Hand-over note after the visit to the country park

The park lends powered chairs to visitors who cannot walk far. On wet grass, gravel and forest tracks they get stuck. The park's own workshop wants to build a six-wheel all-terrain powered wheelchair, five a year, and to maintain it with ordinary tools.

What it has to do:
- Carry one seated rider, 120 kg with a bag, at up to 12 km/h.
- Climb a 20% slope and hold on it, get over a 150 mm step, and turn round on a path 2.6 m wide.
- Run for two hours at an average draw of 1.2 kW. The site's chargers are 48 V, 15 A.

What it has to fit:
- The park's trailer takes 2.2 m length, 1.4 m width, 1.75 m height and 450 kg, without the rider.
- Roots and stones call for at least 100 mm of clearance under the body.
- Tyres and rims must be those of the park's quad bikes: 21 x 10-9, on four M10 x 1.25 studs on a 110 mm circle.

How it gets treated:
- Riders step on it with their full weight: 1,200 N on the footrest and on any cover they tread on.
- They haul themselves up by the steering control: 600 N on one grip. It also sees 80 N m when forced against full lock.
- It works in rain and mud, and in up to 35 °C. It need not wade.

Safety and care:
- If power fails, the chair must stop and stay put on the slope. Staff must still be able to free it and push it.
- The rider needs a stop control within reach, a belt, and protection if the chair rolls over.
- Staff check the drive every morning and want to see it without taking covers off.

## Design

## What the ground asks of a wheel

I budget 350 kg empty. Adding up the pieces gives about 404 kg, so the loads below use 524 kg with the rider, or 5.1 kN.

- **Slope:** 5.1 kN × 0.196 × 0.268 m / 2 = 135 N m a side. Soft ground at 8% rolling drag adds 54.
- **Step:** with the front wheels up on a 150 mm step, the middle axle has risen (150 − 40) / 2 = 55 mm, and its 268 mm tyres meet the edge 205 mm ahead of it. That pair then takes up to 91% of the weight: 4.68 kN × 0.205 / 2 = 480 N m a side. Without a run-up, the edge asks for a grip of 205 / 173 = 1.2.
- **Jolt:** the whole 5.1 kN on one wheel.

## Turning on a 2.6 m path

| Choice | Taken | Why the others lose |
|---|---|---|
| Steering | One motor a side; the sides run at different speeds | Front wheels steered 35° on a 1.375 m wheelbase follow a 2.4 m radius, a 4.8 m circle |
| Power to the wheels | Chains link the three wheels of a side | With six hub motors, each would need the step's 480 N m alone |
| Front axle | 40 mm higher than the others | Six evenly loaded wheels on grippy ground (0.7) need about 440 N m a side to pivot |
| Suspension | Balloon tyres only | Sprung axles would change the chain centres |

Pivoting about its middle axle, the chair sweeps 2 × √(0.957² + 0.631²) = 2.3 m. I estimate the laden centre of mass 60 mm behind that axle. The rear pair then carries 9% of the weight, and the pivot takes about 60 N m a side plus tyre scrub.

## From motor to six wheels

At 12 km/h the wheels turn at 119 rpm. A 3 kW, 48 V motor rated at 1,900 rpm suits a ratio of 14.3. In one stage from 13 teeth that needs a 186-tooth wheel, 750 mm across and larger than the tyre. Two stages fit: 13:52 in ANSI 40, then 12:43 in ANSI 50.

| At the wheels, each side | Needed | Given |
|---|---|---|
| Lasting | 189 N m | 15 × 14.3 × 0.94 = 202 N m |
| Peak | 480 N m | 40 × 14.3 × 0.94 = 539 N m |
| Holding, no power | 135 N m | 32 × 14.3 = 459 N m |

The motor drives a jackshaft between the middle and rear wheels. A second jackshaft passes the drive forward. At peak the 12-tooth pinion pulls 155 N m / 30.7 mm = 5.1 kN, which is why the second stage has the heavier chain. All wheel chains have even link counts, so none needs a cranked link. Slotted bearing pads tension them outward from the middle axle.

Side panels that stop 68 mm above the frame, with 160 mm notches round the jackshafts' bearings, would leave the chains within a finger's reach. Pushing the isolator before reaching in doesn't protect a child beside the chair. So each notch is only 72 mm wide, with a cap glued over it and the end bolt, and see-through skirts close the gap down to the outer rails. The rails' 3 mm walls are too thick for tapping screws, so M4 screws hold the skirts in bosses welded through the rails. The skirts' slits are 6 mm wide, and the nearest chain runs over 60 mm behind them. At the axles the bearings stand behind the panels' openings, and the wheels before them.

## Axles on two rails a side

Each stub axle runs in two UCP207 pillow blocks 156 mm apart, one over each rail. The wheel's centre stands 174 mm outside the outer bearing. A jolt bends the 35 mm axle with 5.14 kN × 0.174 m = 894 N m, or 212 MPa; quenched and tempered 42CrMo4 yields at about 650. Daily running bends the middle axles with ±97 MPa at every turn; fatigue at keyseats and shoulders is still to be worked out. The outer block is pulled upward with 5.1 × 330 / 156 = 10.8 kN. So its housing is ductile iron, and flat legs tie both ends of its pad down to the frame.

The batteries stand on the frame's cross tubes, between the two middle axles and 9 mm clear of their ends.

## Rider, handlebar and cage

A handlebar gives the rider something to hold on rough ground; a joystick would follow every jolt of the hand. It turns 20° each way on two 6005 bearings, and a contactless sensor reads its angle. Two preloaded springs give it a firm centre: 56 N × 40 mm = 2.2 N m. A damper calms it. At full lock a 10 mm pin meets the ends of a slot 32 mm from the axis, so 80 N m puts 2.5 kN on it. Hauling back on one grip with 600 N, 233 mm out, makes that 4.4 kN, for which pin and stem have yet to be calculated.

The heels rest in a drained well, 105 mm deep, whose sides keep the feet off the tyres. The cage is 38 mm box tube, and the handlebar's hoop bolts to its braces.

## Power, heat and rain

Four 12 V, 65 Ah sealed batteries hold 3.1 kWh at the 20-hour rate, but only about 2.2 over two hours; 1.2 kW takes 2.4. Current runs through a 200 A fuse, an isolator and a contactor to two controllers on an aluminium panel, which is also their heat sink.

At the mean draw the rear housing gets some 330 W of heat. Walls and vents alone pass about 8 W/K, which is 41 K over ambient. A 140 mm fan moving an estimated 180 m³/h adds 57 W/K and brings the outlet air to about 5 K. It blows out behind the seat, whose back leans over the opening. Air enters under the side panels, through the slits in the skirts. Their 480 cm² pass it at just over 1 m/s, which costs the fan less than 5 of its 90 Pa.

The stop button feeds both brake coils and the contactor coil, so pressing it works without firmware. A hand release on each brake frees the chair for pushing.

The control loom runs down the hoop's left strut to plugs beside the seat. Leads leave the board's gasketed case downward, and those that climb again do so from a low run, where water drips off.

## Pieces for five chairs a year

No piece justifies a mould or die, so most shapes are straight cuts, parallel folds and round turning.

| Pieces | Material | Process |
|---|---|---|
| Chassis, cage and hoop tubes | S355 | Sawn, drilled, welded, powder coated |
| Bearing pads, dash plate | S355 | Laser cut |
| Handlebar | S355 tube | Bent |
| Deck, pans, battery tray | 5052 | Laser cut, folded where needed |
| Axles; jackshafts | 42CrMo4; C45 | Turned, keyseats milled, ground |
| Hubs and carriers | 7075 | Turned, broached |
| Large sprockets | 7075 | Laser blanks, milled teeth, hard anodised |
| Side, nose, rear and roof panels, skirts, bulkhead | Smoked polycarbonate | Routed |
| Lid, hatch | HDPE | Routed |
| Pod, steering box, board case, bolt caps | ASA | Printed |

Bought: wheels, bearings, chains, pinions, motors, brakes, controllers, batteries, switchgear, seat and belt.

## Building and servicing

Weld and coat the chassis. Build each shaft on the bench and bolt it to its pads. Then come batteries, electrics, motors and chains, followed by deck, bulkhead, cage, hoop, roof, panels and skirts. Wheels go on last. The roof lid opens over the motors and the switchgear behind the electric panel. Changing batteries means taking off the cage (four bolts), the deck and the clamp bar. Servicing takes ordinary hand tools and a torque wrench to 250 N m. Which pieces the park's workshop can make itself is still to be asked.

## Check against the brief

| Target | Verdict |
|---|---|
| 120 kg rider, 12 km/h | Speed met by the gearing, 1,900 / 14.3 = 133 rpm for 119; the firmware that caps it and mixes the two sides isn't in the model yet; seat and frame to be load tested |
| 20% slope | Holding met by calculation, 135 of 459 N m; climbing on soft ground takes 189 of 202, a thin margin to be tested |
| 150 mm step | Open: it takes up to 480 of 539 N m, and the belly clears the edge by about 30 mm, but grip falls short (1.2 against 0.7) unless the knobs hook on; to be tested, and failing that the rear wheels must carry more weight |
| 2.6 m path | 2.3 m swept; pivoting on grippy ground to be tested |
| Two hours | Likely missed: 50 Ah needed, about 46 given at 25 A; it takes batteries of at least 75 Ah, and a larger tray if their cases are bigger, then a test |
| 2.2 × 1.4 × 1.75 m | Met: 1.911 × 1.262 × 1.568 m |
| 450 kg | Met by estimate, about 404 kg; over my own budget, and to be summed again with larger batteries |
| 100 mm clearance | 120 mm under the lowest screw on unloaded tyres; to be tested with the rider, as the soft tyres sink; beyond 20 mm, shorter axle stubs must lift the frame |
| Quad wheels, 48 V charging | Wheels met, same tyre size and studs; charging open until the park agrees to give its chargers the keyed plug with its inhibit pin |
| 1,200 N steps, 600 N grip, 80 N m | To be tested |
| Rain, mud, 35 °C | To be tested |
| Holds without power, can be pushed | Holding met by calculation, 135 of 459 N m; stopping open, see the first weak spot; pushing to be tested |
| Stop control, belt | Both fitted; reach to the button on the steering box isn't shown: try it with small, belted riders, or move it to the handlebar |
| Roll-over protection | To be tested, once the cage's four bolts and the room above the head are worked out |
| Drive visible | To be tested; the panels are see-through, but the wheels hide part of the chains |

Weak spots:
- The chair rocks onto its front wheels when it brakes harder than about 0.1 g, or on descents over about 10%. A power failure brakes it at up to 0.67 g. This stays open: the brakes must come on in stages, and the centre of mass must move back.
- Mud can clog the skirts' slits, so staff brush them clear at the morning check. How much blockage the cooling stands is to be worked out.
- The hull is not watertight.
- Both motors at rated torque and full speed empty the batteries in about a quarter of an hour. The park must say how long its climbs are.

design.py (build123d, millimetres) builds the pieces and their assembly, and ends with product, the parts list, where each made piece names the folder of its shop programs. Its other words: bodies: what moves as one, the first standing still; joins: how the copies of a body hold; joints: a tree, each at 0 in the pose drawn; stops: copies that meet at the end of a range; couples: gears, screws, belts and cables; followers: pushed along until they touch; rolls: how it runs on the floor; springs: their two ends; cables: drawn only; order: each copy with the way it comes from, and how far; show: about six seconds of the product at work; along: threaded on before the wire is fixed; carries: the load of its use; yearly: how many are made in a year; spec: the ratings, loads, sizes and flows of such a product; drives: what moves each axis; tools: tool points with their payload. Part 1 of 5:

FILE: design.py
"""Six-wheel all-terrain powered wheelchair. x runs to the rear, y to the rider's right, z up; the origin is on the floor under the middle axle."""

from collections import defaultdict
from dataclasses import dataclass
from math import acos, atan2, ceil, copysign, cos, degrees, dist, floor, pi, radians, sin, tan

from build123d import *


LEFT, RIGHT = SIDES = (-1, 1)
UP = (0, 0, 1)
DOWN = (0, 0, -1)
FORE = (-1, 0, 0)
AFT = (1, 0, 0)
ON = (Align.CENTER, Align.CENTER, Align.MIN)
UNDER = (Align.CENTER, Align.CENTER, Align.MAX)
UPRIGHT = Rot(90, 0, 0)  # stands a flat outline up in the side view


def polar(point, length, angle):
    return point[0] + length * cos(radians(angle)), point[1] + length * sin(radians(angle))


def heading(a, b):
    return degrees(atan2(b[1] - a[1], b[0] - a[0]))


def meet(a, angle_a, b, angle_b):
    """Where the line through a meets the line through b."""
    return polar(a, dist(a, b) * sin(radians(angle_b - heading(a, b))) / sin(radians(angle_b - angle_a)), angle_a)


def ring_of(count, diameter, start=0):
    return [polar((0, 0), diameter / 2, start + 360 * k / count) for k in range(count)]


def corners(x, y):
    return [(i * x, j * y) for i in SIDES for j in SIDES]


@dataclass
class Tube:
    """A sawn length of box section between two points of its frame's plane."""
    section: tuple  # width in the plane, depth across it, wall
    start: tuple
    end: tuple
    cuts: tuple = (None, None)  # directions of the two cuts in the plane; None is square
    holes: tuple = ()  # (distance from the start, diameter, walls)
    bevel: float = 0  # of the first cut, out of the plane

    def __post_init__(self):
        self.length, self.heading = dist(self.start, self.end), heading(self.start, self.end)
        self.mitres = [0 if cut is None else (self.heading - cut) % 180 - 90 for cut in self.cuts]
        self.place = Pos(*self.start) * Rot(0, 0, self.heading)


@dataclass
class Fold:
    """A strip with parallel bends. Legs are measured on the underside, to the sharp corners; a positive angle folds up."""
    thickness: float
    radius: float
    width: float
    legs: tuple
    angles: tuple
    holes: tuple = ()  # (leg, distance along it, place across, diameter, length if it is a slot)
    slots: float = 90  # the slots' angle to the legs

    def __post_init__(self):
        self.setbacks = [0, *((self.radius + self.thickness * (a > 0)) * tan(radians(abs(a)) / 2) for a in self.angles), 0]
        self.headings = [sum(self.angles[:k]) for k in range(len(self.legs))]
        self.points = [(0, 0)]
        for leg, way in zip(self.legs, self.headings):
            self.points.append(polar(self.points[-1], leg, way))

    def at(self, leg, along, across):
        x, z = polar(self.points[leg], along, self.headings[leg])
        return Pos(x, across, z) * Rot(0, -self.headings[leg], 0)


@dataclass
class Sprocket:
    """Roller chain teeth, with a roller seat on +X."""
    teeth: int
    pitch: float
    roller: float

    def __post_init__(self):
        self.radius = self.pitch / 2 / sin(pi / self.teeth)
        self.tip = self.radius + 0.26 * self.pitch
        self.seat = self.roller / 2 + 0.1
        self.flank = 19 + 130 / self.teeth


# ---- Stock and fasteners
RAIL = 38
TUBE = 32
BUMPER = 50
WALL = 2
RAIL_BOX, TUBE_BOX, BUMPER_BOX = (RAIL, RAIL, WALL), (TUBE, TUBE, WALL), (BUMPER, BUMPER, WALL)
HEAVY_WALL, LIGHT_WALL = 3, 1.5  # outer rails; braces and hoop
HEAVY_RAIL_BOX, LIGHT_BOX = (RAIL, RAIL, HEAVY_WALL), (RAIL, RAIL, LIGHT_WALL)
WELD_VENT, WELD_VENT_AT = 3, 10  # lets the welding gas out of the rails and axle stubs
WELD_LAND = 8
GA16 = 1.52
GA14 = 1.9
GA13 = 2.28
GA11 = 3.04
PLATE_5 = 4.76
PLATE_6 = 6.35
PLATE_8 = 7.94
PLATE_10 = 9.53
PANE, LID_T = 5, 12
PILOT, PANE_HOLE, SHEET_HOLE = 3.8, 6.5, 5.5  # for 4.8 pan-head screws; pilots are spotted through the panels after welding, and panes have room for heat
SMALL_PILOT, SMALL_HOLE = 2.7, 4  # for 3.5 pan-head screws
CLEAR = {3: 3.4, 4: 4.5, 5: 5.5, 6: 6.6, 8: 9, 10: 11, 12: 13.5}
PITCH = {3: 0.5, 4: 0.7, 5: 0.8, 6: 1, 8: 1.25, 10: 1.5, 12: 1.75, 20: 2.5}
HEX = {8: (13, 5.3), 10: (16, 6.4), 12: (18, 7.5)}  # across flats, head
NUT = {3: (5.5, 2.4, 4), 4: (7, 3.2, 5), 8: (13, 6.8, 9.2), 10: (16, 8.4, 11.4), 12: (18, 10.8, 14.4), 20: (30, 18, 24)}  # across flats, hexagon, overall
CAP = {3: (5.5, 2.5), 4: (7, 3), 5: (8.5, 4), 6: (10, 5), 8: (13, 6), 10: (16, 8)}  # head, key
SLEEVE = {8: 13, 10: 15}  # crush sleeves, welded in wherever a bolt passes through a tube
PLAIN_NUT = {5: (8, 4.7), 8: (13, 6.8), 16: (24, 8)}  # across flats, height
WASHER = {8: (16, 8.4, 1.6), 10: (20, 10.5, 2), 12: (24, 13, 2.5), 16: (30, 17, 3)}  # outside, bore, thickness
SPRING_WASHER = {3: (7, 3.2, 0.5), 4: (9, 4.3, 0.5)}
LOCKED = ", thread lock"  # for screws in tapped holes
SET_SCREW = 6
SLIP = 0.02
LEAD_IN = 0.8
BREAK = 0.5
STRETCH = 0.02  # rubber grips by that part of its size
PLUG_HEAD, PLUG_L = 2, 11
FOAM, FOAM_FREE = 6, 9  # pads and seals, squeezed and as sold
DRAIN_D = 10

# ---- Ladder frame
FRAME_Y = 352
NOSE_X = -840
TAIL_X = 880
RAIL_TOP = 174
RAIL_Z, OUTER_RAIL_Y = RAIL_TOP - RAIL / 2, FRAME_Y - RAIL / 2
INNER_Y = 170  # inner rails and bearings
RAIL_YS = (-OUTER_RAIL_Y, -INNER_Y, INNER_Y, OUTER_RAIL_Y)
CROSS_XS = (-555, -175, 205, 522)
BUMPER_X, BUMPER_Z = TAIL_X - BUMPER / 2, 267
BUMPER_TOP, STRUT_RISE = BUMPER_Z + BUMPER / 2, 54
STRUT_TOP = (BUMPER_X, BUMPER_Z - BUMPER / 2)
RAIL_END = meet((0, RAIL_Z), 0, STRUT_TOP, STRUT_RISE)
BAY_Y, PAN_SCREW_Y, PAN_END = (INNER_Y + OUTER_RAIL_Y) / 2, 45, CROSS_XS[-1] + RAIL / 2
PAN_SCREW_YS = [s * BAY_Y + k * PAN_SCREW_Y for s in SIDES for k in SIDES]
PAN_Z, DRAIN_YS = RAIL_TOP - RAIL - GA14, (-BAY_Y, 0, BAY_Y)
STRUT_SCREW_ATS = (15, 95)
WEAR_STRIP, STRIP_SCREW_Y = (45, 108, 3), 18.5  # on each bay member, under the chains' slack runs
TOW_W = 95
TOW_L = 55
TOW_HOLE = 20
TOW_Z = 273

# ---- Chain drive: 13:52 in ANSI 40, then 12:43 in ANSI 50
CHAIN_40 = dict(pitch=12.7, roller=7.92, inside=7.95, outside=15, plate=11.6)
CHAIN_50 = dict(pitch=15.875, roller=10.16, inside=9.53, outside=19, plate=14.6)
MOTOR_TEETH, IDLER_TEETH, DRIVE_TEETH = (Sprocket(n, CHAIN_40["pitch"], CHAIN_40["roller"]) for n in (13, 17, 52))
JACK_TEETH, AXLE_TEETH = (Sprocket(n, CHAIN_50["pitch"], CHAIN_50["roller"]) for n in (12, 43))
RATIO = DRIVE_TEETH.teeth / MOTOR_TEETH.teeth * AXLE_TEETH.teeth / JACK_TEETH.teeth
MOTOR_LINKS = 108
WHEEL_LINKS = {"Middle chain": 72, "Rear chain": 72, "Transfer chain": 74, "Front chain": 70}  # all even, so that no chain needs a cranked link


def centres(piece):
    """The distance between the two shafts of a wheel chain."""
    free, step = WHEEL_LINKS[piece] - (JACK_TEETH.teeth + AXLE_TEETH.teeth) / 2, (AXLE_TEETH.teeth - JACK_TEETH.teeth) / 2 / pi
    return round(CHAIN_50["pitch"] / 4 * (free + (free ** 2 - 8 * step ** 2) ** 0.5), 1)


# ---- Shafts and bearings
JACK_PAD, AXLE_PAD = (180, 42, PLATE_6), (190, 48, PLATE_8)
# The chains are tensioned outward from the middle axle: each jackshaft can move 11.5 and each end axle 21.5, which takes up 3% of wear.
JACK_SLOT, AXLE_SLOT, PAD_OUTWARD = 18, 20, 9
SLOT_PLAY = 3  # across the slots, for the weldment's tolerance
OUTER_Y = 326
JACK_BOX = (50, 50, 3)
AXLE_BOX, STUB_HEIGHTS = (63.5, RAIL, 3), (38.5, 78.5)  # upright between rail and pad; the front pair is the taller
PAD_LEG, PAD_LEG_AT = (3, 30), 91  # flat bar that ties both ends of each outer pad down to the rail
WEB_GAP = 0.2
WEB = JACK_BOX[0] - 2 * JACK_BOX[2] - 2 * WEB_GAP
UCP205 = dict(bore=25, centre=36.5, length=140, bolts=105, width=38, foot=15, arch=70, arch_w=21, ring=34, ring_w=34, back=14.3, screw=14.5, grub=6, bolt=10, mouth=1.5)
UCP207 = dict(bore=35, centre=47.6, length=167, bolts=127, width=48, foot=18, arch=92, arch_w=28, ring=47, ring_w=43, back=17.5, screw=19, grub=8, bolt=12, mouth=2)
GRUB_ANGLES = (-60, 60)
AXLE_Z, FRONT_Z = (RAIL_TOP + height + AXLE_PAD[2] + UCP207["centre"] for height in STUB_HEIGHTS)
JACK_Z = RAIL_TOP + JACK_BOX[1] + JACK_PAD[2] + UCP205["centre"]
JACK_FRONT_X, JACK_REAR_X = -centres("Transfer chain"), centres("Middle chain")
FRONT_X = round(JACK_FRONT_X - (centres("Front chain") ** 2 - (FRONT_Z - JACK_Z) ** 2) ** 0.5, 1)
REAR_X = JACK_REAR_X + centres("Rear chain")
FRONT, MIDDLE, REAR = (FRONT_X, FRONT_Z, -14), (0, AXLE_Z, -3), (REAR_X, AXLE_Z, 28)  # x, z, angle of the key
FRONT_JACK, REAR_JACK = (JACK_FRONT_X, JACK_Z, 90), (JACK_REAR_X, JACK_Z, 84)
PAD_X = {FRONT: FRONT_X - PAD_OUTWARD, MIDDLE: 0, REAR: REAR_X + PAD_OUTWARD}
TAIL_LEG_FOOT = meet(polar(RAIL_END, RAIL / 2, STRUT_RISE + 90), STRUT_RISE, (PAD_X[REAR] + PAD_LEG_AT, 0), 90)  # the last leg stands on the tail strut
TAIL_LEG_H = RAIL_TOP + STUB_HEIGHTS[0] - TAIL_LEG_FOOT[1]
MOTOR_CHAIN_Y, OUTER_CHAIN_Y, INNER_CHAIN_Y = 282, 250, 216
WHEEL_Y = 500
AXLE_D = 35
AXLE_START = 139
AXLE_THREAD = 20
THREAD_L = 38
NUT_PIN = (4, 32)  # ISO 8752, through the thread just beyond the hub's nut
CIRCLIP, GROOVE_W = (42, 33, 1.5), 1.85  # DIN 471 for 35: outside, groove, thickness
RELIEF_D = 16.4
RELIEF_L = 5
SHOULDER_R = 2
COLLAR_D, COLLAR_L = 50, 12  # between the outer bearing and the hub
HUB_WASHER = (50, 21, 6)  # DIN 6340
HUB_BOSS_D = 54
HUB_FLANGE_D = 136
HUB_FLANGE_T = 14
HUB_PILOT_D = 66
HUB_NOSE = 8
HUB_CHAMFER = SHOULDER_R + 0.2
STUD_CIRCLE = 110  # ATV pattern 4 x 110
STUD_D = 10
STUD_PITCH = 1.25
STUD_L = 42
AXLE_RINGS = (INNER_Y + UCP207["back"], OUTER_Y - UCP207["back"])  # the faces of the two bearings' rings, between which the sprocket carrier lies
CIRCLIP_AT, COLLAR_AT = AXLE_RINGS[0] - UCP207["ring_w"] - AXLE_START, AXLE_RINGS[1] + UCP207["ring_w"] - AXLE_START
AXLE_SHOULDER = COLLAR_AT + COLLAR_L
HUB_BACK = WHEEL_Y - AXLE_START - AXLE_SHOULDER
HUB_END = AXLE_SHOULDER + HUB_BACK + HUB_NOSE
AXLE_NECK, NUT_PIN_AT = HUB_END - 3, HUB_END + HUB_WASHER[2] + NUT[AXLE_THREAD][2] + NUT_PIN[0] / 2 + 0.5
AXLE_L = AXLE_NECK + RELIEF_L + THREAD_L
AXLE_KEY = (10, 8, 110, 5)  # DIN 6885 A: width, height, length, depth in the shaft
HUB_KEY = (10, 8, 125, 5)
JACK_KEY = (8, 7, 100, 4)
MOTOR_KEY = (4.76, 4.76, 18, 2.6)
KEYWAY = 3.3  # depth in the hubs
CARRIER_Y = (OUTER_CHAIN_Y + INNER_CHAIN_Y) / 2
AXLE_KEY_AT, HUB_KEY_AT = sum(AXLE_RINGS) / 2 - AXLE_START, AXLE_NECK - HUB_KEY[2] / 2 - 4
JACK_D = 25
JACK_L = 197
JACK_KEY_AT = 98
JACK_TAP = 10
JACK_TAP_L = 24
JACK_DRILL_L = 30
END_WASHER_D = 42
END_WASHER_T = 4
SHAFT_CHAMFER = 1
THREAD_CHAMFER = 2
CENTRE_DEPTH = 4
JACK_END = OUTER_Y + UCP205["ring_w"] - UCP205["back"]
JACK_START = JACK_END - JACK_L

# ---- Sprockets and their hubs
LIGHT_HOLES = 8
LIGHT_D = 39
DRIVE_LIGHT_CIRCLE = 155
AXLE_LIGHT_CIRCLE = 146
CARRIER_D, DRIVE_HUB_D = 94, 86
CARRIER_PILOT = 52
CARRIER_BOLT = 8
SET_THREAD_L = 10
CARRIER_HOLES, DRIVE_HOLES = ring_of(8, 76, 22.5), ring_of(4, 68, 45)
CARRIER_T = OUTER_CHAIN_Y - INNER_CHAIN_Y - PLATE_8
DRIVE_FLANGE_T, DRIVE_PILOT_L, DRIVE_HUB_Y = 14, 18, MOTOR_CHAIN_Y + PLATE_6 / 2
PINION_HUB_D = 44
PINION_T = 8.7
PINION_L = 25
PINION_SCREW = 13
JACK_SPACER_D = 40
JACK_STACK = (OUTER_CHAIN_Y + PINION_T / 2, OUTER_Y - UCP205["back"])  # from the outer pinion to the outer bearing's ring
SHORT_SPACER_L, LONG_SPACER_L = OUTER_CHAIN_Y - INNER_CHAIN_Y - PINION_L, JACK_STACK[1] - JACK_STACK[0]
MOTOR_PINION_HUB_D = 38
MOTOR_PINION_T = 7.2
MOTOR_PINION_L = 22
MOTOR_PINION_SCREW = 12
IDLER = (648, 422, 0)
IDLER_BOLT = 12
IDLER_W = 18
SPACER_D = 24
SPACER_BORE = 12.5

# ---- Wheels
TYRE_R = 268
KNOB_H = 9
CROWN_R = 330
CROWN_ANGLE = 11
TYRE_SHOULDER_R = 78
CARCASS = 6
KNOB_ROWS = 36
KNOBS = ((0, 0, 25, 27, 9), (44, 0, 25, 27, 9), (80, 0.5, 24, 24, 9), (112, 0, 23, 22, 8), (142, 0.5, 15, 36, 4),
         (146, 0, 10, 24, 3))  # arc from the crown, phase, length, width, height
RIM_R = 133
BEAD_R = 114.3  # 9 inch bead seat, 8 inches wide
BEAD_Z = 100
LIP_Z = 110
RIM_BORE = 73
RIM_FACE = 24
LUG_SEAT = 12
VALVE_AT = (100.5, 75)
VALVE_TURN = 135
VALVE_LEAN = 58.6
VALVE_D = 11.3
CAP_FLANGE_D, CAP_FLANGE_T, CAP_H = 79, 2, 92

# ---- Body frame: top rails and rear housing
POST_Y = FRAME_Y - TUBE / 2
DECK_Z = 480
LEAN = 17
ROOF_FALL = 13.5
TOP_RAIL_Z = DECK_Z - TUBE / 2
NOSE_POST_X = NOSE_X + TUBE / 2
REAR_POST_X = TAIL_X - PANE - TUBE / 2
RISE = 90 - LEAN
KINK = (290, TOP_RAIL_Z)
PEAK = meet(KINK, RISE, (0, 830), 0)
EAVE = meet(PEAK, -ROOF_FALL, (REAR_POST_X, 0), 90)
SIDE_POST_XS, SIDE_POST_SCREW_Z = (-555, -150, 150), 300
DECK_CROSS_XS = (NOSE_POST_X, -300, 246)
RAIL_SCREW_XS = [244 - 143 * k for k in range(8)]
FRONT_POST_SCREWS, ROOF_SCREWS = [48 + 151 * k for k in range(3)], [39 + 132 * k for k in range(4)]
REAR_SCREW_ZS, NOSE_SCREW_ZS, NOSE_LOW_SCREW_Z = [316 + 123 * k for k in range(4)], (360, 425), 205
ACROSS_SCREW_YS, EDGE_SCREW = [144 * k for k in range(-2, 3)], 17
SKIRT_Z = 242
SKIRT_LOW, SKIRT_SCREW_XS = RAIL_Z - 13, (-700, -480, -240, -20, 20, 240, 480, 760)  # the skirts lap the outer rails
SKIRT_SCREW, SKIRT_BOSS_D, SKIRT_TAP_L, SKIRT_DRILL_L = 4, 8, 13, 16  # the outer rails' walls are too thick for tapping screws
SLIT, SLIT_PITCH = (50, 6), 12  # lets in the fan's air, but no finger
SLIT_XS = [x for x in range(-780, 781, SLIT_PITCH)
           if all(abs(x - behind) > 36 for behind in (*PAD_X.values(), JACK_FRONT_X, JACK_REAR_X, *SIDE_POST_XS))]  # none before a stub or post
NOTCH_W = 72
NOTCH_Z = 292
NOTCH_R = 24
BOLT_CAP_LAP, BOLT_CAP_H, BOLT_CAP_WALL = 12, 8, 3
AXLE_NOTCH_R = 42
SEAM = 1
TRIM_IN, OVAL_TRIM_OUT, TRIM_LIP = 3, 6, 2
SWITCH_Z = 432
SWITCH_Y = 42
OVAL = (176, 102)
VENT_Y = 85
VENT_Z = 642
VENT_D = 46
LOOM_Y, LOOM_AT = -262, 85
FAN_AT = 285  # up the bulkhead, under the roof's peak
FAN_W, FAN_T, FAN_R, FAN_BORE, FAN_SPAN = 140, 25, 7, 136, 124.5  # the standard 140 mm fan frame and its screw square
FAN_SCREWS = corners(FAN_SPAN / 2, FAN_SPAN / 2)
FAN_HUB_D, FAN_HUB_L, FAN_STRUT, FAN_SOCKET = 50, 18, (4, 3), (8, 12, 14)
FAN_SPINDLE_D, FAN_COLLAR_D, FAN_COLLAR_L, FAN_PLAY = 8, 14, 6, 0.1
FAN_BLADES, BLADE_RADII, BLADE_CHORDS, BLADE_T, BLADE_PITCH = 7, (20, 64), (18, 38), 1.5, 25
GUARD_WIRE, GUARD_PITCH, GUARD_RINGS, GUARD_EYE_D, GUARD_EYE_T = 1.5, 8, 8, 9, 1.6
HATCH_X = -435
HATCH = (200, 600)
HATCH_OPENING = (140, 440)
HATCH_SCREWS = (80, 270)
HATCH_R = 25
LID_FROM = 80
LID_L = 352
LID_W = 610
LID_R = 25
LID_LAP, LID_HINGE_LAP, LID_SEAL = 16, 42, (14, 8.5)  # the hinges lie outside the seal
LID_EDGE_R = 5
HINGE_Y = 200
HINGE_W = 50
HINGE_R = 5
HINGE_T = 2
HINGE_SCREW_Y = 15
HINGE_REACH = 28
HINGE_LEAF = 24
HINGE_AT, LID_OPEN = LID_FROM - HINGE_R - 1, 103
LATCH_Y = 160
LATCH_AT = LID_L - 58
LATCH_D = 60
LATCH_SCREW_Y = 39
MOUNT_BOLT, MOUNT_PITCH = 6.35, 1.27  # 1/4-20 UNC, as on tripods
WELL_XS, WELL_Y, WELL_DEPTH, WELL_KERB = (NOSE_X + TUBE + 2, -560), 222, 105, 25  # the foot well in the deck
FOOT_BOARD_RISE, CALF_RAMP_RISE, WELL_LAP = 54, 39, 22


def body_corner(point, before, after, out):
    """A corner of the housing's outline, that far outside the tubes' centre lines."""
    return meet(polar(point, out, before + 90), before, polar(point, out, after + 90), after)


PEAK_OUT, EAVE_OUT = body_corner(PEAK, RISE, -ROOF_FALL, TUBE / 2), body_corner(EAVE, -ROOF_FALL, -90, TUBE / 2)
ROOF_L, ROOF_SHIFT = dist(PEAK_OUT, EAVE_OUT), TUBE / 2 * tan(radians(RISE + ROOF_FALL) / 2)
BULKHEAD_L = dist(KINK, PEAK) + ROOF_SHIFT
BULKHEAD_FROM, DECK_END, DECK_TOP = 18, 271, DECK_Z + GA11

# ---- Motors and electrics
SHELF_Z = 472
SHELF_XS = (545, 838)
SHELF_Y = 250
SHELF_BOLT_X = 818
SHELF_TOP = SHELF_Z + PLATE_10
MOTOR_D = 190
MOTOR_H = 100
MOTOR_FROM = 125
MOTOR_L = 120
MOTOR_SHAFT_D = 22.2
MOTOR_TAIL_D = 20
MOTOR_FOOT_T = 8
MOTOR = (676, SHELF_TOP + MOTOR_H, 90)
MOTOR_BOLT_X, MOTOR_BOLT_YS, MOTOR_STUD_YS = 106, (INNER_Y, 222), (160, 210)
END_PLATE_D = 195
END_PLATE_T = 16
END_PLATE_BORE = 44
END_PLATE_CIRCLE = 170
MOTOR_PILOT_D = 114.3
MOTOR_PILOT_L = 3
END_BORE_D = 15
END_BORE_L = 7
BRAKE_D = 168
BRAKE_L = 76
BRAKE_CIRCLE = 146
RELEASE_L = 55
ENCODER_D = 40
ENCODER_L = 18
ENCODER_SCREWS = 52
PANEL_X = CROSS_XS[-1] - TUBE / 2
PANEL_Y = 250
PANEL_ZS = (492, 756)
PANEL_BOLT_ZS = (520, 715)
PANEL_POST_TOP = 738
CONTROLLER = (136, 250, 62)  # width, height, depth
CONTROLLER_Y = 80
CONTROLLER_Z = 625
CONTROLLER_SCREWS = (56, 117)
CONTROLLER_STUDS = {"B+": (-30, -90), "B-": (30, -60), "M1": (-30, 85), "M2": (30, 85)}
FUSE_X = 120  # on the battery bar, beside the plus terminal
FUSE_SCREWS = 55
CONTACTOR_AT = (100, 560)
CONTACTOR_SCREWS = 38
CONVERTER_AT, CONVERTER_SCREWS, BOARD_AT = (95, 690), 46, (-57, 677)
BRANCHES = {"Precharge resistor": -28, "Charge fuse": -6, "Converter fuse": 16, "Precharge fuse": 38}  # across the panel
BRANCH, BRANCH_Z, BRANCH_SCREWS, BRANCH_TABS = (32, 18, 14), 546, 24, 10
BOARD = (150, 110)
BOARD_T = 1.6
BOARD_R = 3
BOARD_SCREWS = (70, 50)
BOARD_HOLE = 3.2
BOARD_LIFT = 8
BOARD_PLUGS = {"pod": (-64, 0), "key line": (-52, 32), "left encoder": (-40, -46), "left controller": (-32, 46), "right encoder": (-24, -46),
               "right controller": (-16, 46), "charger": (-9, -46), "left brake": (8, -46), "right brake": (32, -46), "supply": (42, 44), "contactor": (54, -46),
               "fan": (24, 45)}
CASE_X, CASE_YS, CASE_H = 86, (-72, 62), 52  # the board's case, about the board's middle
CASE_WALL, CASE_FLOOR, CASE_R, CASE_LID_T = 5, 3, 8, 3
CASE_SCREWS = [(x, y + s * 4) for x in (CASE_R - CASE_X, CASE_X - CASE_R) for y, s in zip(CASE_YS, SIDES)]
GASKET, GASKET_FREE = 2, 3
ENTRY_XS, ENTRY_H, ENTRY_Z = (-73, 61), 22, 41  # the cable entry in the case's lower wall
POWER_D, SIGNAL_D, WIRE_D, THIN_D, LOOM_D, PLUG_PITCH = 11, 5, 4, 2.5, 8, 3.96  # cables
LOOM_Z, CLIP_W, CLIP_WALL, CLIP_TAB_T, CLIP_REACH = 560, 9, 1.6, 0.8, 16  # the loom's P-clip, on the electric panel's left edge
CLIP_SCREW, CLIP_TAP_L, CLIP_DRILL_L = 4, 11, 14
CLIP_R, CLIP_HOLE = LOOM_D / 2 + CLIP_WALL, (-PANEL_Y, LOOM_Z + CLIP_REACH, PLATE_10 / 2)
FAN_LEAD_Y, FAN_LEAD_Z = BOARD_AT[0] + BOARD_PLUGS["fan"][0], 782  # straight ahead from its plug, over the controllers' signal leads
KEY_CORES = ("precharge", "pack", "bus", "keyed")
BOARD_LEADS = {name: (*at, {"pod": LOOM_D, "charger": THIN_D}.get(name, SIGNAL_D)) for name, at in BOARD_PLUGS.items() if name != "key line"}
BOARD_LEADS |= {name: (BOARD_PLUGS["key line"][0] + (k - 1.5) * PLUG_PITCH, BOARD_PLUGS["key line"][1], THIN_D) for k, name in enumerate(KEY_CORES)}
SWITCH_PLATE_X = 856
SWITCH_PLATE_H = 80
ISOLATOR_HOLE = 30
ISOLATOR_SCREWS = 29
SOCKET_HOLE = 42
SOCKET_SCREWS = 30
BATTERY = (170, 260, 210)
STOP_TRAVEL = 5  # either way, in each stop's slots; with the foam it takes cases that vary by 2
BATTERY_PAD, FOAM_STRIP_W = (200, 130), 28
BATTERY_STUD_Y = 95
TRAY_LIP = 34
STOP_BOLT_Y = 80
BATTERY_XS = [CROSS_XS[1] + (k - 1.5) * (BATTERY[0] + FOAM) for k in range(4)]
BATTERY_Z, ROD_XS, ROD_L = RAIL_TOP + GA13, (CROSS_XS[0], CROSS_XS[2]), 315
PACK_L, BATTERY_BAR_TOP = BATTERY_XS[3] - BATTERY_XS[0] + BATTERY[0], BATTERY_Z + BATTERY[2] + FOAM + TUBE

# ---- Roll cage, hoop and seat
CAGE_Y = 309
CAGE_XS = (-325, 265)
CAGE_BOLT_Y = 240
CAGE_H = 1070
CAGE_CORNER = 50
BACK_TUBE_AT = 428
BELT_AT = 37
CAGE_Z, CAGE_TOP, CAGE_IN = DECK_TOP + RAIL / 2, DECK_TOP + RAIL, CAGE_Y - RAIL / 2
UPRIGHT_FOOT = (229, CAGE_TOP)
BRACE_RISE = 46
LOW_BOLT = (-243, 575)
BOLT_SPAN = 345
HIGH_BOLT = polar(LOW_BOLT, BOLT_SPAN, BRACE_RISE)
BRACE_FOOT = meet(LOW_BOLT, BRACE_RISE, (0, CAGE_TOP), 0)
BRACE_TOP = meet(LOW_BOLT, BRACE_RISE, polar(UPRIGHT_FOOT, RAIL / 2, RISE + 90), RISE)
HOOP_RISE = 15.5
HOOP_Y = CAGE_Y - RAIL
HOOP_TAIL = 22
HOOP_CORNER = 525
HOOP_NOSE = (588, 95)
STRUT_HEADING = 109.5
SEAT_ANGLE = 30
SEAT_ANGLE_T = 3
SEAT_BOLT_X = 140
SEAT_BOLT_Y = 130
SEAT_BOLT_IN = 18
BACK_BOLT_Y = 80
SEAT_WALL = 22
SEAT_X, SEAT_SPAN = (DECK_CROSS_XS[1] + DECK_CROSS_XS[2]) / 2, DECK_CROSS_XS[2] - DECK_CROSS_XS[1] - RAIL
SEAT_ROWS = (  # the shell's back, its rim, half its width and how square it is, from the knees to the headrest
    ((-322, 610), (-318, 636), 196, 3), ((-288, 590), (-285, 655), 226, 3.5), ((-205, 557), (-205, 675), 243, 4), ((-70, 536), (-70, 692), 252, 4.5),
    ((70, 531), (30, 713), 256, 5), ((178, 543), (95, 742), 258, 5), ((234, 622), (138, 775), 258, 5), ((272, 745), (168, 826), 256, 4.5),
    ((312, 875), (205, 912), 252, 4), ((350, 1000), (252, 1031), 246, 3.5), ((393, 1141), (303, 1169), 236, 3), ((420, 1229), (348, 1251), 202, 3),
    ((441, 1298), (387, 1315), 154, 3), ((462, 1366), (412, 1381), 134, 3), ((474, 1408), (436, 1420), 108, 3), ((477, 1428), (455, 1435), 66, 3))
BELT_HEADING = 142
BELT_W = 48
BELT_T = 2
BELT_SLOT = (150, 38)
BELT_SLOT_AT = (90, 668)
BELT_SLOT_ANGLE = 26
BELT_BOLT = polar(UPRIGHT_FOOT, BELT_AT, RISE)
ANCHOR_T = 3
ANCHOR_W, ANCHOR_EYE_R, ANCHOR_WAIST_AT = 76, 16, 20
ANCHOR_SLOT_AT = 50
ANCHOR_SLOT = 7
ANCHOR_BAR_W = 8
PLUG_X, PLUG_TIERS = 122, ((0, 0, 8.5), (-10, 0, 27.5))  # two plugs, one over the other
PLUG_SCREW = 42

# ---- Steering and pod, along and square to the hoop
STEM_AT, BAR_N, STEER = 514, 75, 20
DASH, DASH_W, DASH_N = (467, 600), 136, -RAIL / 2 - PLATE_6
HEAD_D = 80
HEAD_H = 54
HEAD_PILOT_D = 53
HEAD_PILOT_L = 4
HEAD_BORE = 42
HEAD_HOLES, HEAD_SCREW, HEAD_TAP_L, HEAD_DRILL_L = ring_of(4, 68, 45), 6, 16, 20
BEARING_6005, BEARING_SPLIT, BEARING_R = (25, 47, 12), 32, 0.6  # bore, outside, width; where the rings part; their corners
HEAD_SEAT = BEARING_6005[1] - SLIP
SPACER_BREAK = 0.3
HEAD_FLOAT = 0.3  # the lower bearing seats on the spacer, clear of its shoulder
STEM_HEAD_D = HEAD_D
STEM_COLLAR_D = 31
STEM_COLLAR_L = 3
STEM_FILLET = 0.5
BEARING_SPACER = (STEM_COLLAR_D, 25.2, HEAD_PILOT_L + HEAD_H - 2 * BEARING_6005[2])  # outside, bore, length
STEM_SPACER = (30, 25.1, 10)
STEM_FLATS = 20
STEM_TAP = 6
STEM_THREAD, STEM_PITCH, STEM_THREAD_L = 16, 1.5, 11
STEM_RELIEF_D, STEM_RELIEF_L = 13.7, 3
STEM_SQUARE, STEM_TIP_D = 8, 10.5  # drives the damper
MAGNET, MAGNET_HOLE = (6, 3), 6.1  # magnetised across, for the angle sensor
DAMPER_D, DAMPER_H, DAMPER_FLANGE_D, DAMPER_FLANGE_T, DAMPER_N = 42.8, 10.3, 47, 1.6, -56
DAMPER_HOLES = ring_of(2, 56, 90)
HEAD_TOP, ARM_TOP = HEAD_H - RAIL / 2, -RAIL / 2 - HEAD_PILOT_L - STEM_SPACER[2]
STEM_NECK, STEM_END = ARM_TOP - PLATE_5 + 0.5, DAMPER_N - DAMPER_H
STEM_THREAD_END = STEM_NECK - STEM_RELIEF_L - STEM_THREAD_L
FLATS_TOP, SQUARE_TOP = ARM_TOP + 1, DAMPER_N + 2
STEM_TOP = BAR_N - 0.5
CLAMP_GAP = 1
BAR_D = 22.2  # 7/8 inch handlebar
BAR_WALL = 3
BAR_STRAIGHT = 40
BAR_BEND_R = 70
BAR_SWEEP = 26
BAR_LEG = 240
CLAMP = (50, 40, 24)
CLAMP_SCREWS = corners(18, 11)
CLAMP_TAP_L = 14
CLAMP_DRILL_L = 19
CLAMP_R = 6
ARM_HUB_D = 38
ARM_W = 8
ARM_L, LOBE_D = 40, 9.5
ARM_PASS_W, ARM_PASS_SHIFT = 11, 7  # the arm goes through a notch in the dash plate, with the head held that far back
STOP_R = 32
STOP_D, STOP_L = 10, 24  # ISO 2338 pin
STOP_BORE, STOP_HOLE_L = STOP_D - 0.03, 16
STOP_SLOT_W, STOP_SLOT_H = 11, 8
SPRING_AT, SPRING_N = 39, -47
SPRING_D = 18
SPRING_WIRE = 2
SPRING_COILS = 9
SPRING_FREE = 57
GUIDE_D, GUIDE_L, GUIDE_PRESS, GUIDE_PLAY = 10, 100, 0.04, 0.15
GUIDE_TAP_L, GUIDE_DRILL_L = 20, 24
GUIDE_WASHER = (18, 6.4, 1.6)  # ISO 7093
PLUNGER_D, PLUNGER_T, PLUNGER_SLEEVE_D, PLUNGER_L = 32, 4, 13.4, 30
SPRING_L, PLUNGER_TRAVEL = ((GUIDE_L - PLATE_10) / 2 - length for length in (PLUNGER_T, PLUNGER_L))
STOP_EYE_D, STOP_POST_XS, STOP_TAB = 17, (52, 76), 12
BOX_XS = (DASH[0] + 2 - STEM_AT, DASH[1] - 2 - STEM_AT)
BOX_W = 132
BOX_H = 66
BOX_WALL = 3
BOX_R = 8
BOX_LUG = 11
BOX_SCREWS = [(x, s * 57) for x in (-36, 21) for s in SIDES]
SENSOR_H = 12
SENSOR_N, SENSOR_TURN = STEM_END - 2 - SENSOR_H, -45
SENSOR_SCREWS = 18
STOP_BUTTON_AT = (30, -64)
STOP_BUTTON_HOLE = 22.3
TOGGLE_AT, TOGGLE_D = (66, -62), 12  # on the left side of the box
CABLE_HOLE = 22
POD = (68, 170, 140)  # depth, width, height of the face
POD_LEAN = 22.5
POD_WALL, POD_FLOOR = 3, 6
POD_FACE_T = 3
POD_SCREWS = (77, (14, 132))
POD_FOOT_Y = 55
POD_AHEAD = 7  # of its screws, to clear the steering head
DISPLAY_AT = (0, 100)
DISPLAY_CUT = (74, 42)
DISPLAY_SCREWS = 43
KEY_AT = (48, 52)
KEY_D = 19
LAMP_AT = (62, 100)
LAMP_LEGS = 2.54
POD_CABLE_AT = (52, -42)
TIE_ATS, TIE_W, TIE_T = (90, 220), 4.8, 1.2
LOOM_OFF = (RAIL + LOOM_D) / 2 + 0.1
GRIP_D = 32
GRIP_L = 118
THROTTLE_L = 24
LEVER_AT = 140
LEVER_PIVOT = 34

# ---- Tubes of the chassis
BOTH_Y, BOTH_Z = ("+Y", "-Y"), ("+Z", "-Z")


def across(section, half, holes=()):
    return Tube(section, (0, -half), (0, half), holes=[(half + y, d, walls) for y, d, walls in holes])


def post(low, high, holes=(), section=TUBE_BOX):
    return Tube(section, (0, low), (0, high), holes=[(z - low, d, walls) for z, d, walls in holes])


NOSE_MEMBER = across(RAIL_BOX, FRAME_Y, [(y, PILOT, ["-Z"]) for y in PAN_SCREW_YS])
INNER_RAIL, OUTER_RAIL = (Tube(box, (NOSE_X + RAIL, RAIL_Z), RAIL_END, (None, 90 + STRUT_RISE / 2),
                               [(WELD_VENT_AT, WELD_VENT, ["-Y"]), *[(x - NOSE_X - RAIL, SKIRT_BOSS_D, BOTH_Z) for x in screws]])
                          for box, screws in ((RAIL_BOX, ()), (HEAVY_RAIL_BOX, SKIRT_SCREW_XS)))
TAIL_STRUT = Tube(RAIL_BOX, RAIL_END, STRUT_TOP, (90 + STRUT_RISE / 2, 0), [(along, PILOT, ["-Y"]) for along in STRUT_SCREW_ATS])
TRAY_HOLE_YS = (-STOP_BOLT_Y, 0, STOP_BOLT_Y)
CENTRE_MEMBER = across(RAIL_BOX, INNER_Y - RAIL / 2)
TRAY_MEMBER = across(RAIL_BOX, INNER_Y - RAIL / 2, [(y, SLEEVE[8], BOTH_Z) for y in TRAY_HOLE_YS])
BAY_MEMBER = across(RAIL_BOX, (OUTER_RAIL_Y - INNER_Y - RAIL) / 2, [(s * y, PILOT, [wall]) for y, wall in ((PAN_SCREW_Y, "-Z"), (STRIP_SCREW_Y, "+Z")) for s in SIDES])
BUMPER_TUBE = across(BUMPER_BOX, FRAME_Y)
JACK_STUB = across(JACK_BOX, JACK_PAD[1] / 2)
AXLE_STUB, FRONT_STUB = (post(RAIL_TOP, RAIL_TOP + height, [(RAIL_TOP + WELD_VENT_AT, WELD_VENT, ["+Y"])], AXLE_BOX) for height in STUB_HEIGHTS)
NOSE_POST = post(RAIL_TOP, DECK_Z - TUBE, [(z, PILOT, [*BOTH_Z, "+Y"]) for z in NOSE_SCREW_ZS] + [(NOSE_LOW_SCREW_Z, PILOT, ["+Y"])])
SIDE_POST = post(RAIL_TOP, DECK_Z - TUBE, [(SIDE_POST_SCREW_Z, PILOT, BOTH_Z)], RAIL_BOX)
TOP_RAIL = Tube(TUBE_BOX, (NOSE_X, TOP_RAIL_Z), KINK, (None, 90 + RISE / 2), [(x - NOSE_X, PILOT, [*BOTH_Z, "+Y"]) for x in RAIL_SCREW_XS])
FRONT_POST = Tube(TUBE_BOX, KINK, PEAK, (90 + RISE / 2, 90 + (RISE - ROOF_FALL) / 2), [(a, PILOT, [*BOTH_Z, "+Y"]) for a in FRONT_POST_SCREWS])
ROOF_RAIL = Tube(TUBE_BOX, PEAK, EAVE, (90 + (RISE - ROOF_FALL) / 2, 45 - ROOF_FALL / 2), [(a, PILOT, [*BOTH_Z, "+Y"]) for a in ROOF_SCREWS])
REAR_POST = Tube(TUBE_BOX, (REAR_POST_X, BUMPER_TOP), EAVE, (None, 45 - ROOF_FALL / 2), [(z - BUMPER_TOP, PILOT, [*BOTH_Z, "-Y"]) for z in REAR_SCREW_ZS])
NOSE_RAIL = across(TUBE_BOX, FRAME_Y - TUBE)
DECK_MEMBER = across(TUBE_BOX, FRAME_Y - TUBE, [(s * CAGE_BOLT_Y, SLEEVE[10], BOTH_Z) for s in SIDES])
PANEL_POST = post(RAIL_TOP, PANEL_POST_TOP, [(z, SLEEVE[8], BOTH_Y) for z in PANEL_BOLT_ZS])
SHELF_POST = post(BUMPER_TOP, SHELF_Z)
SHELF_RAIL = Tube(TUBE_BOX, (PANEL_X + TUBE, SHELF_Z - TUBE / 2), (REAR_POST_X - TUBE / 2, SHELF_Z - TUBE / 2),
                  holes=[(x - PANEL_X - TUBE, SLEEVE[8], BOTH_Y) for x in (MOTOR[0] - MOTOR_BOLT_X, MOTOR[0] + MOTOR_BOLT_X, SHELF_BOLT_X)])
BATTERY_BAR = Tube(TUBE_BOX, (ROD_XS[0] - RAIL / 2, 0), (ROD_XS[1] + RAIL / 2, 0), holes=[(x - ROD_XS[0] + RAIL / 2, SLEEVE[8], BOTH_Z) for x in ROD_XS]
                   + [(FUSE_X + s * FUSE_SCREWS - ROD_XS[0] + RAIL / 2, PILOT, ["+Z"]) for s in SIDES])

# ---- Tubes of the cage and hoop
BASE_RAIL = Tube(RAIL_BOX, (CAGE_XS[0], CAGE_Z), (CAGE_XS[1], CAGE_Z), holes=[(PLUG_X + PLUG_SCREW - CAGE_XS[0], PILOT, ["+Y"])])
BASE_MEMBER = across(LIGHT_BOX, CAGE_IN, [(s * CAGE_BOLT_Y, SLEEVE[10], BOTH_Z) for s in SIDES])
LEFT_UPRIGHT, RIGHT_UPRIGHT = (Tube(RAIL_BOX, (s * CAGE_Y, 0), (s * CAGE_Y, CAGE_H - CAGE_CORNER), (None, s * 22.5), [(BELT_AT, SLEEVE[10], BOTH_Y)], LEAN)
                               for s in SIDES)
CORNER_TUBE = Tube(RAIL_BOX, RIGHT_UPRIGHT.end, (CAGE_Y - CAGE_CORNER, CAGE_H), (22.5, 67.5))
TOP_TUBE = Tube(RAIL_BOX, (CAGE_CORNER - CAGE_Y, CAGE_H), CORNER_TUBE.end, (-67.5, 67.5))
BACK_TUBE = Tube(LIGHT_BOX, (-CAGE_IN, BACK_TUBE_AT), (CAGE_IN, BACK_TUBE_AT), holes=[(CAGE_IN + s * BACK_BOLT_Y, SLEEVE[8], BOTH_Z) for s in SIDES])
BRACE = Tube(LIGHT_BOX, BRACE_FOOT, BRACE_TOP, (0, RISE), [(dist(BRACE_FOOT, p), SLEEVE[10], BOTH_Z) for p in (LOW_BOLT, HIGH_BOLT)])
CHEEK_HEADING = heading((HOOP_CORNER, HOOP_Y), HOOP_NOSE)
HOOP_ARM = Tube(LIGHT_BOX, (-HOOP_TAIL, HOOP_Y), (HOOP_CORNER, HOOP_Y), (None, 90 + CHEEK_HEADING / 2), [(HOOP_TAIL, SLEEVE[10], BOTH_Y)])
HOOP_CHEEK = Tube(LIGHT_BOX, HOOP_ARM.end, HOOP_NOSE, (90 + CHEEK_HEADING / 2, 45 + CHEEK_HEADING / 2))
HOOP_FRONT = Tube(RAIL_BOX, HOOP_NOSE, (HOOP_NOSE[0], -HOOP_NOSE[1]), (45 + CHEEK_HEADING / 2, -45 - CHEEK_HEADING / 2),
                  [(HOOP_NOSE[1] + s * POD_FOOT_Y, PILOT, ["+Z"]) for s in SIDES])
HOOP_STRUT = Tube(LIGHT_BOX, polar(LOW_BOLT, -HOOP_TAIL, STRUT_HEADING), meet(LOW_BOLT, STRUT_HEADING, polar(HIGH_BOLT, RAIL / 2, -90 - HOOP_RISE), -HOOP_RISE),
                  (None, -HOOP_RISE), [(HOOP_TAIL, SLEEVE[10], BOTH_Z)])

# ---- Folded pieces
ANGLE_LEG, ANGLE_W = 34, 2 * (FRAME_Y - TUBE)
PEAK_ANGLE = Fold(GA14, 1.9, ANGLE_W, (ANGLE_LEG, HINGE_AT - 12), (RISE + ROOF_FALL,),
                  [(0, ANGLE_LEG - EDGE_SCREW, y, PILOT, 0) for y in ACROSS_SCREW_YS[::2]] + [(1, EDGE_SCREW, y, PILOT, 0) for y in ACROSS_SCREW_YS]
                  + [(1, HINGE_AT - HINGE_REACH, s * HINGE_Y + y, PILOT, 0) for s in SIDES for y in (-HINGE_SCREW_Y, HINGE_SCREW_Y)])
EAVE_ANGLE = Fold(GA14, 1.9, ANGLE_W, (ANGLE_LEG, ANGLE_LEG), (90 - ROOF_FALL,),
                  [(0, ANGLE_LEG - EDGE_SCREW, y, PILOT if y else CLEAR[6], 0) for y in ACROSS_SCREW_YS] + [(1, EDGE_SCREW, y, PILOT, 0) for y in ACROSS_SCREW_YS])
TRAY_W, TRAY_XS = BATTERY[1] + 2 * (FOAM + GA13), (ROD_XS[0] - RAIL / 2, ROD_XS[1] + RAIL / 2)
TRAY_X = sum(TRAY_XS) / 2

BATTERY_TRAY = Fold(GA13, 2.5, TRAY_XS[1] - TRAY_XS[0], (TRAY_LIP, TRAY_W, TRAY_LIP), (90, 90),
                    [(1, TRAY_W / 2 + y, TRAY_X - x, CLEAR[8], 0) for x in ROD_XS for y in TRAY_HOLE_YS])
BATTERY_STOP = Fold(GA13, 2.5, 220, (BATTERY_XS[0] - BATTERY[0] / 2 - ROD_XS[0] + RAIL / 2, 45), (90,),
                    [(0, RAIL / 2, y, CLEAR[8], CLEAR[8] + 2 * STOP_TRAVEL) for y in TRAY_HOLE_YS], slots=0)
FOOT_BOARD, CALF_RAMP = (WELL_DEPTH / sin(radians(rise)) for rise in (FOOT_BOARD_RISE, CALF_RAMP_RISE))
WELL_FLOOR = WELL_XS[1] - WELL_XS[0] - sum(WELL_DEPTH / tan(radians(rise)) for rise in (FOOT_BOARD_RISE, CALF_RAMP_RISE))
FOOT_PLATE = Fold(GA11, 3.5, 2 * WELL_Y, (WELL_LAP, FOOT_BOARD, WELL_FLOOR, CALF_RAMP, WELL_LAP), (-FOOT_BOARD_RISE, FOOT_BOARD_RISE, CALF_RAMP_RISE, -CALF_RAMP_RISE),
                  [(2, WELL_FLOOR / 2, s * WELL_Y / 3, DRAIN_D, 0) for s in SIDES])
WELL_OPENING = (WELL_XS[1] - WELL_XS[0] + 4, 2 * (WELL_Y + GA11))
IDLER_LEG, IDLER_DROP, IDLER_EDGE, IDLER_FACE_Y = 50, 70, 12, SHELF_Y + 10
IDLER_BRACKET = Fold(PLATE_6, 8, 2 * (MOTOR_BOLT_X + IDLER_EDGE), (IDLER_LEG, IDLER_DROP), (90,),
                     [(0, MOTOR_BOLT_YS[1] - IDLER_FACE_Y + IDLER_LEG, s * MOTOR_BOLT_X, CLEAR[8], 0) for s in SIDES] + [(1, SHELF_Z - IDLER[1], 0, 13, 120)])
SPACER_L = MOTOR_CHAIN_Y - IDLER_W / 2 - IDLER_FACE_Y
TAIL_PAN_FROM = (CROSS_XS[-1] - RAIL / 2, PAN_Z - GA16)  # it laps the belly pan, and shares its last screws
TAIL_PAN_BEND = meet(TAIL_PAN_FROM, 0, polar(RAIL_END, RAIL / 2 + GA16, STRUT_RISE - 90), STRUT_RISE)
TAIL_PAN_FLOOR, TAIL_PAN_SHIFT = (dist(TAIL_PAN_BEND, point) for point in (TAIL_PAN_FROM, polar(RAIL_END, RAIL / 2 + GA16, STRUT_RISE - 90)))
TAIL_PAN = Fold(GA16, 1.6, 2 * FRAME_Y, (TAIL_PAN_FLOOR, 130), (STRUT_RISE,),
                [(0, RAIL / 2, y, SHEET_HOLE, 0) for y in PAN_SCREW_YS] + [(0, TAIL_PAN_FLOOR - 2 * DRAIN_D, y, DRAIN_D, 0) for y in DRAIN_YS]
                + [(1, along + TAIL_PAN_SHIFT, y, SHEET_HOLE, 0) for along in STRUT_SCREW_ATS for y in RAIL_YS])

# ---- Screw holes of the panels, each in its own plane
SIDE_SCREWS = ([(x, TOP_RAIL_Z) for x in RAIL_SCREW_XS] + [(NOSE_POST_X, z) for z in NOSE_SCREW_ZS] + [(x, SIDE_POST_SCREW_Z) for x in SIDE_POST_XS]
               + [polar(KINK, a, RISE) for a in FRONT_POST_SCREWS] + [polar(PEAK, a, -ROOF_FALL) for a in ROOF_SCREWS] + [(REAR_POST_X, z) for z in REAR_SCREW_ZS])
DECK_SCREWS = [(x, s * POST_Y) for s in SIDES for x in RAIL_SCREW_XS]
PAN_SCREWS = [(x, y) for x in (NOSE_X + RAIL / 2, *CROSS_XS) for y in PAN_SCREW_YS]
ROOF_PANEL_SCREWS = ([(a + ROOF_SHIFT, s * POST_Y) for s in SIDES for a in ROOF_SCREWS] + [(EDGE_SCREW, y) for y in ACROSS_SCREW_YS]
                     + [(ROOF_L - EDGE_SCREW, y) for y in ACROSS_SCREW_YS if y])
HINGE_SCREWS = [(HINGE_AT - HINGE_REACH, s * HINGE_Y + y) for s in SIDES for y in (-HINGE_SCREW_Y, HINGE_SCREW_Y)]
BULKHEAD_SCREWS = [(a, s * POST_Y) for s in SIDES for a in FRONT_POST_SCREWS] + [(BULKHEAD_L - EDGE_SCREW, y) for y in ACROSS_SCREW_YS[::2]]
REAR_PANEL_SCREWS = [(s * POST_Y, z) for s in SIDES for z in REAR_SCREW_ZS] + [(y, EAVE_OUT[1] - EDGE_SCREW) for y in ACROSS_SCREW_YS]
NOSE_PANEL_SCREWS = [(s * POST_Y, z) for s in SIDES for z in (NOSE_LOW_SCREW_Z, *NOSE_SCREW_ZS)]
LID_SCREWS = ([(HINGE_AT + HINGE_LEAF - LID_FROM, s * HINGE_Y + y) for s in SIDES for y in (-HINGE_SCREW_Y, HINGE_SCREW_Y)]
              + [(LATCH_AT, s * LATCH_Y + y) for s in SIDES for y in (-LATCH_SCREW_Y, LATCH_SCREW_Y)])
LID_PILOT_L = 9.5
SHELF_HOLES = [(MOTOR[0] + i * MOTOR_BOLT_X, s * y) for s in SIDES for y in MOTOR_BOLT_YS for i in SIDES] + [(SHELF_BOLT_X, s * INNER_Y) for s in SIDES]
CONTROLLER_HOLES = [(s * CONTROLLER_Y + y, CONTROLLER_Z + z) for s in SIDES for y, z in corners(*CONTROLLER_SCREWS)]
GEAR_HOLES = [(y + s * span, z) for (y, z), span in ((CONTACTOR_AT, CONTACTOR_SCREWS), (CONVERTER_AT, CONVERTER_SCREWS)) for s in SIDES]
GEAR_HOLES += [(y, BRANCH_Z + s * BRANCH_SCREWS) for y in BRANCHES.values() for s in SIDES]
BOARD_HOLES = [(BOARD_AT[0] + y, BOARD_AT[1] + z) for y, z in corners(*BOARD_SCREWS)]
PANEL_BOLTS = [(s * INNER_Y, z) for s in SIDES for z in PANEL_BOLT_ZS]
SWITCH_SCREWS = [(y, s * span) for y, span in ((SWITCH_Y, ISOLATOR_SCREWS), (-SWITCH_Y, SOCKET_SCREWS)) for s in SIDES]
DISPLAY_HOLES = [(DISPLAY_AT[0] + s * DISPLAY_SCREWS, DISPLAY_AT[1]) for s in SIDES]
POD_FACE_SCREWS = [(s * POD_SCREWS[0], z) for s in SIDES for z in POD_SCREWS[1]]


# ================================================================ Shared shapes
def half_section(*points):
    """An outline of (radius, z), to be revolved about Z."""
    with BuildSketch(Plane.XZ) as half:
        Polygon(*points, align=None)
    return half.sketch


def radial(radius, z, angle=0):
    """On a round piece, with Z pointing outward."""
    return Rot(0, 0, angle) * Pos(radius, 0, z) * Rot(0, 90, 0)


def bores(points, diameter):
    """Holes right through the piece under construction, along Z."""
    with Locations(*points):
        Hole(diameter / 2)


def drilling(diameter, depth):
    """What a 118 degree drill takes away, from z = 0 down."""
    with BuildPart() as part:
        revolve(half_section((0, 0), (diameter / 2, 0), (diameter / 2, -depth), (0, -depth - 0.3 * diameter)), Axis.Z)
    return part.part


def keyway(bore, key, depth=KEYWAY):
    Box(bore / 2 + depth, key[0], 2 * AXLE_L, align=(Align.MIN, Align.CENTER, Align.CENTER), mode=Mode.SUBTRACT)


def keyseat(diameter, z, key):
    width, height, length, depth = key
    with BuildSketch(Plane(radial(diameter / 2 - depth, z))) as seat:
        SlotOverall(length, width)
    return seat.sketch


def tube_wall(spec, along, wall):
    """A point on one wall of a tube, and the way out of it."""
    out = Vector(0, wall[1] == "Y", wall[1] == "Z") * (1 if wall[0] == "+" else -1)
    return Vector(along, out.Y * spec.section[0] / 2, out.Z * spec.section[1] / 2), out


def tube(spec):
    width, depth, wall = spec.section
    with BuildPart() as part:
        with BuildSketch(Plane.YZ.offset(-2 * width)):
            RectangleRounded(width, depth, wall)
            Rectangle(width - 2 * wall, depth - 2 * wall, mode=Mode.SUBTRACT)
        extrude(amount=spec.length + 4 * width)
        split(bisect_by=Plane((0, 0, 0), z_dir=(1, -tan(radians(spec.mitres[0])), -tan(radians(spec.bevel)))), keep=Keep.TOP)
        split(bisect_by=Plane((spec.length, 0, 0), z_dir=(1, -tan(radians(spec.mitres[1])), 0)), keep=Keep.BOTTOM)
        for along, diameter, walls in spec.holes:
            with Locations(*[Plane(point, z_dir=out) for point, out in (tube_wall(spec, along, w) for w in walls)]):
                Cylinder(diameter / 2, 2 * wall + 2, mode=Mode.SUBTRACT)
    return part.part


def folded(spec):
    t, last = spec.thickness, len(spec.legs) - 1
    with BuildPart() as part:
        with BuildSketch(Plane.XZ):
            with BuildLine():
                for lift in (0, t):
                    ends = [[polar(polar(spec.points[k], s, way), lift, way + 90) for s in (spec.setbacks[k], leg - spec.setbacks[k + 1])]
                            for k, (leg, way) in enumerate(zip(spec.legs, spec.headings))]
                    for k, (a, b) in enumerate(ends):
                        Line(a, b)
                        if k < last:
                            TangentArc(b, ends[k + 1][0], tangent=polar((0, 0), 1, spec.headings[k]))
                Line((0, 0), (0, t))
                Line(spec.points[-1], polar(spec.points[-1], t, spec.headings[-1] + 90))
            make_face()
        extrude(amount=spec.width / 2, both=True)
        for leg, along, place, diameter, length in spec.holes:
            with BuildSketch(Plane(spec.at(leg, along, place))):
                SlotOverall(length, diameter, rotation=spec.slots) if length else Circle(diameter / 2)
            extrude(amount=t, mode=Mode.SUBTRACT)
    return part.part


def teeth(spec):
    """The outline of a sprocket: roller seats, straight flanks, and tips on one circle."""
    def turn(point, angle):
        return polar((0, 0), dist((0, 0), point), heading((0, 0), point) + angle)

    root = polar((spec.radius, 0), spec.seat, 90 + spec.flank)
    slant = radians(spec.flank - heading((0, 0), root))
    reach = dist((0, 0), root)
    top = polar(root, (spec.tip ** 2 - (reach * sin(slant)) ** 2) ** 0.5 - reach * cos(slant), spec.flank)
    step = 360 / spec.teeth
    with BuildSketch() as outline:
        with BuildLine(mode=Mode.PRIVATE) as tooth:
            Line((top[0], -top[1]), (root[0], -root[1]))
            ThreePointArc((root[0], -root[1]), (spec.radius - spec.seat, 0), root)
            Line(root, top)
            ThreePointArc(top, polar((0, 0), spec.tip, step / 2), turn((top[0], -top[1]), step))
        add(Face(Wire([edge.rotate(Axis.Z, k * step) for k in range(spec.teeth) for edge in tooth.edges()])))
    return outline.sketch


def ring(outside, bore, length):
    with BuildPart() as part:
        Cylinder(outside / 2, length, align=ON)
        Hole(bore / 2)
    return part.part


# ================================================================ Chassis tubes
def make_nose_member():
    return tube(NOSE_MEMBER)


def make_inner_rail():
    return tube(INNER_RAIL)


def make_outer_rail():
    return tube(OUTER_RAIL)


def make_tail_strut():
    return tube(TAIL_STRUT)


def make_centre_member():
    return tube(CENTRE_MEMBER)


def make_tray_member():
    return tube(TRAY_MEMBER)


def make_bay_member():
    return tube(BAY_MEMBER)


def make_bumper():
    return tube(BUMPER_TUBE)


def make_jack_stub():
    return tube(JACK_STUB)


def make_axle_stub():
    return tube(AXLE_STUB)


def make_front_stub():
    return tube(FRONT_STUB)


def make_nose_post():
    return tube(NOSE_POST)


def make_side_post():
    return tube(SIDE_POST)


def make_top_rail():
    return tube(TOP_RAIL)


def make_front_post():
    return tube(FRONT_POST)


def make_roof_rail():
    return tube(ROOF_RAIL)


def make_rear_post():
    return tube(REAR_POST)


def make_nose_rail():
    return tube(NOSE_RAIL)


def make_deck_member():
    return tube(DECK_MEMBER)


def make_panel_post():
    return tube(PANEL_POST)


def make_shelf_post():
    return tube(SHELF_POST)


def make_shelf_rail():
    return tube(SHELF_RAIL)


def make_battery_bar():
    return tube(BATTERY_BAR)


# ================================================================ Cage and hoop tubes
def make_base_rail():
    return tube(BASE_RAIL)


def make_base_member():
    return tube(BASE_MEMBER)


def make_left_upright():
    return tube(LEFT_UPRIGHT)


def make_right_upright():
    return tube(RIGHT_UPRIGHT)


def make_corner_tube():
    return tube(CORNER_TUBE)


def make_top_tube():
    return tube(TOP_TUBE)


def make_back_tube():
    return tube(BACK_TUBE)


def make_brace():
    return tube(BRACE)


def make_hoop_arm():
    return tube(HOOP_ARM)


def make_hoop_cheek():
    return tube(HOOP_CHEEK)


def make_hoop_front():
    return tube(HOOP_FRONT)


def make_hoop_strut():
    return tube(HOOP_STRUT)


# ================================================================ Sleeves and plugs of the tubes
def sleeve(bolt, length):
    return ring(SLEEVE[bolt], CLEAR[bolt], length)


def make_short_m8_sleeve():
    return sleeve(8, TUBE)


def make_long_m8_sleeve():
    return sleeve(8, RAIL)
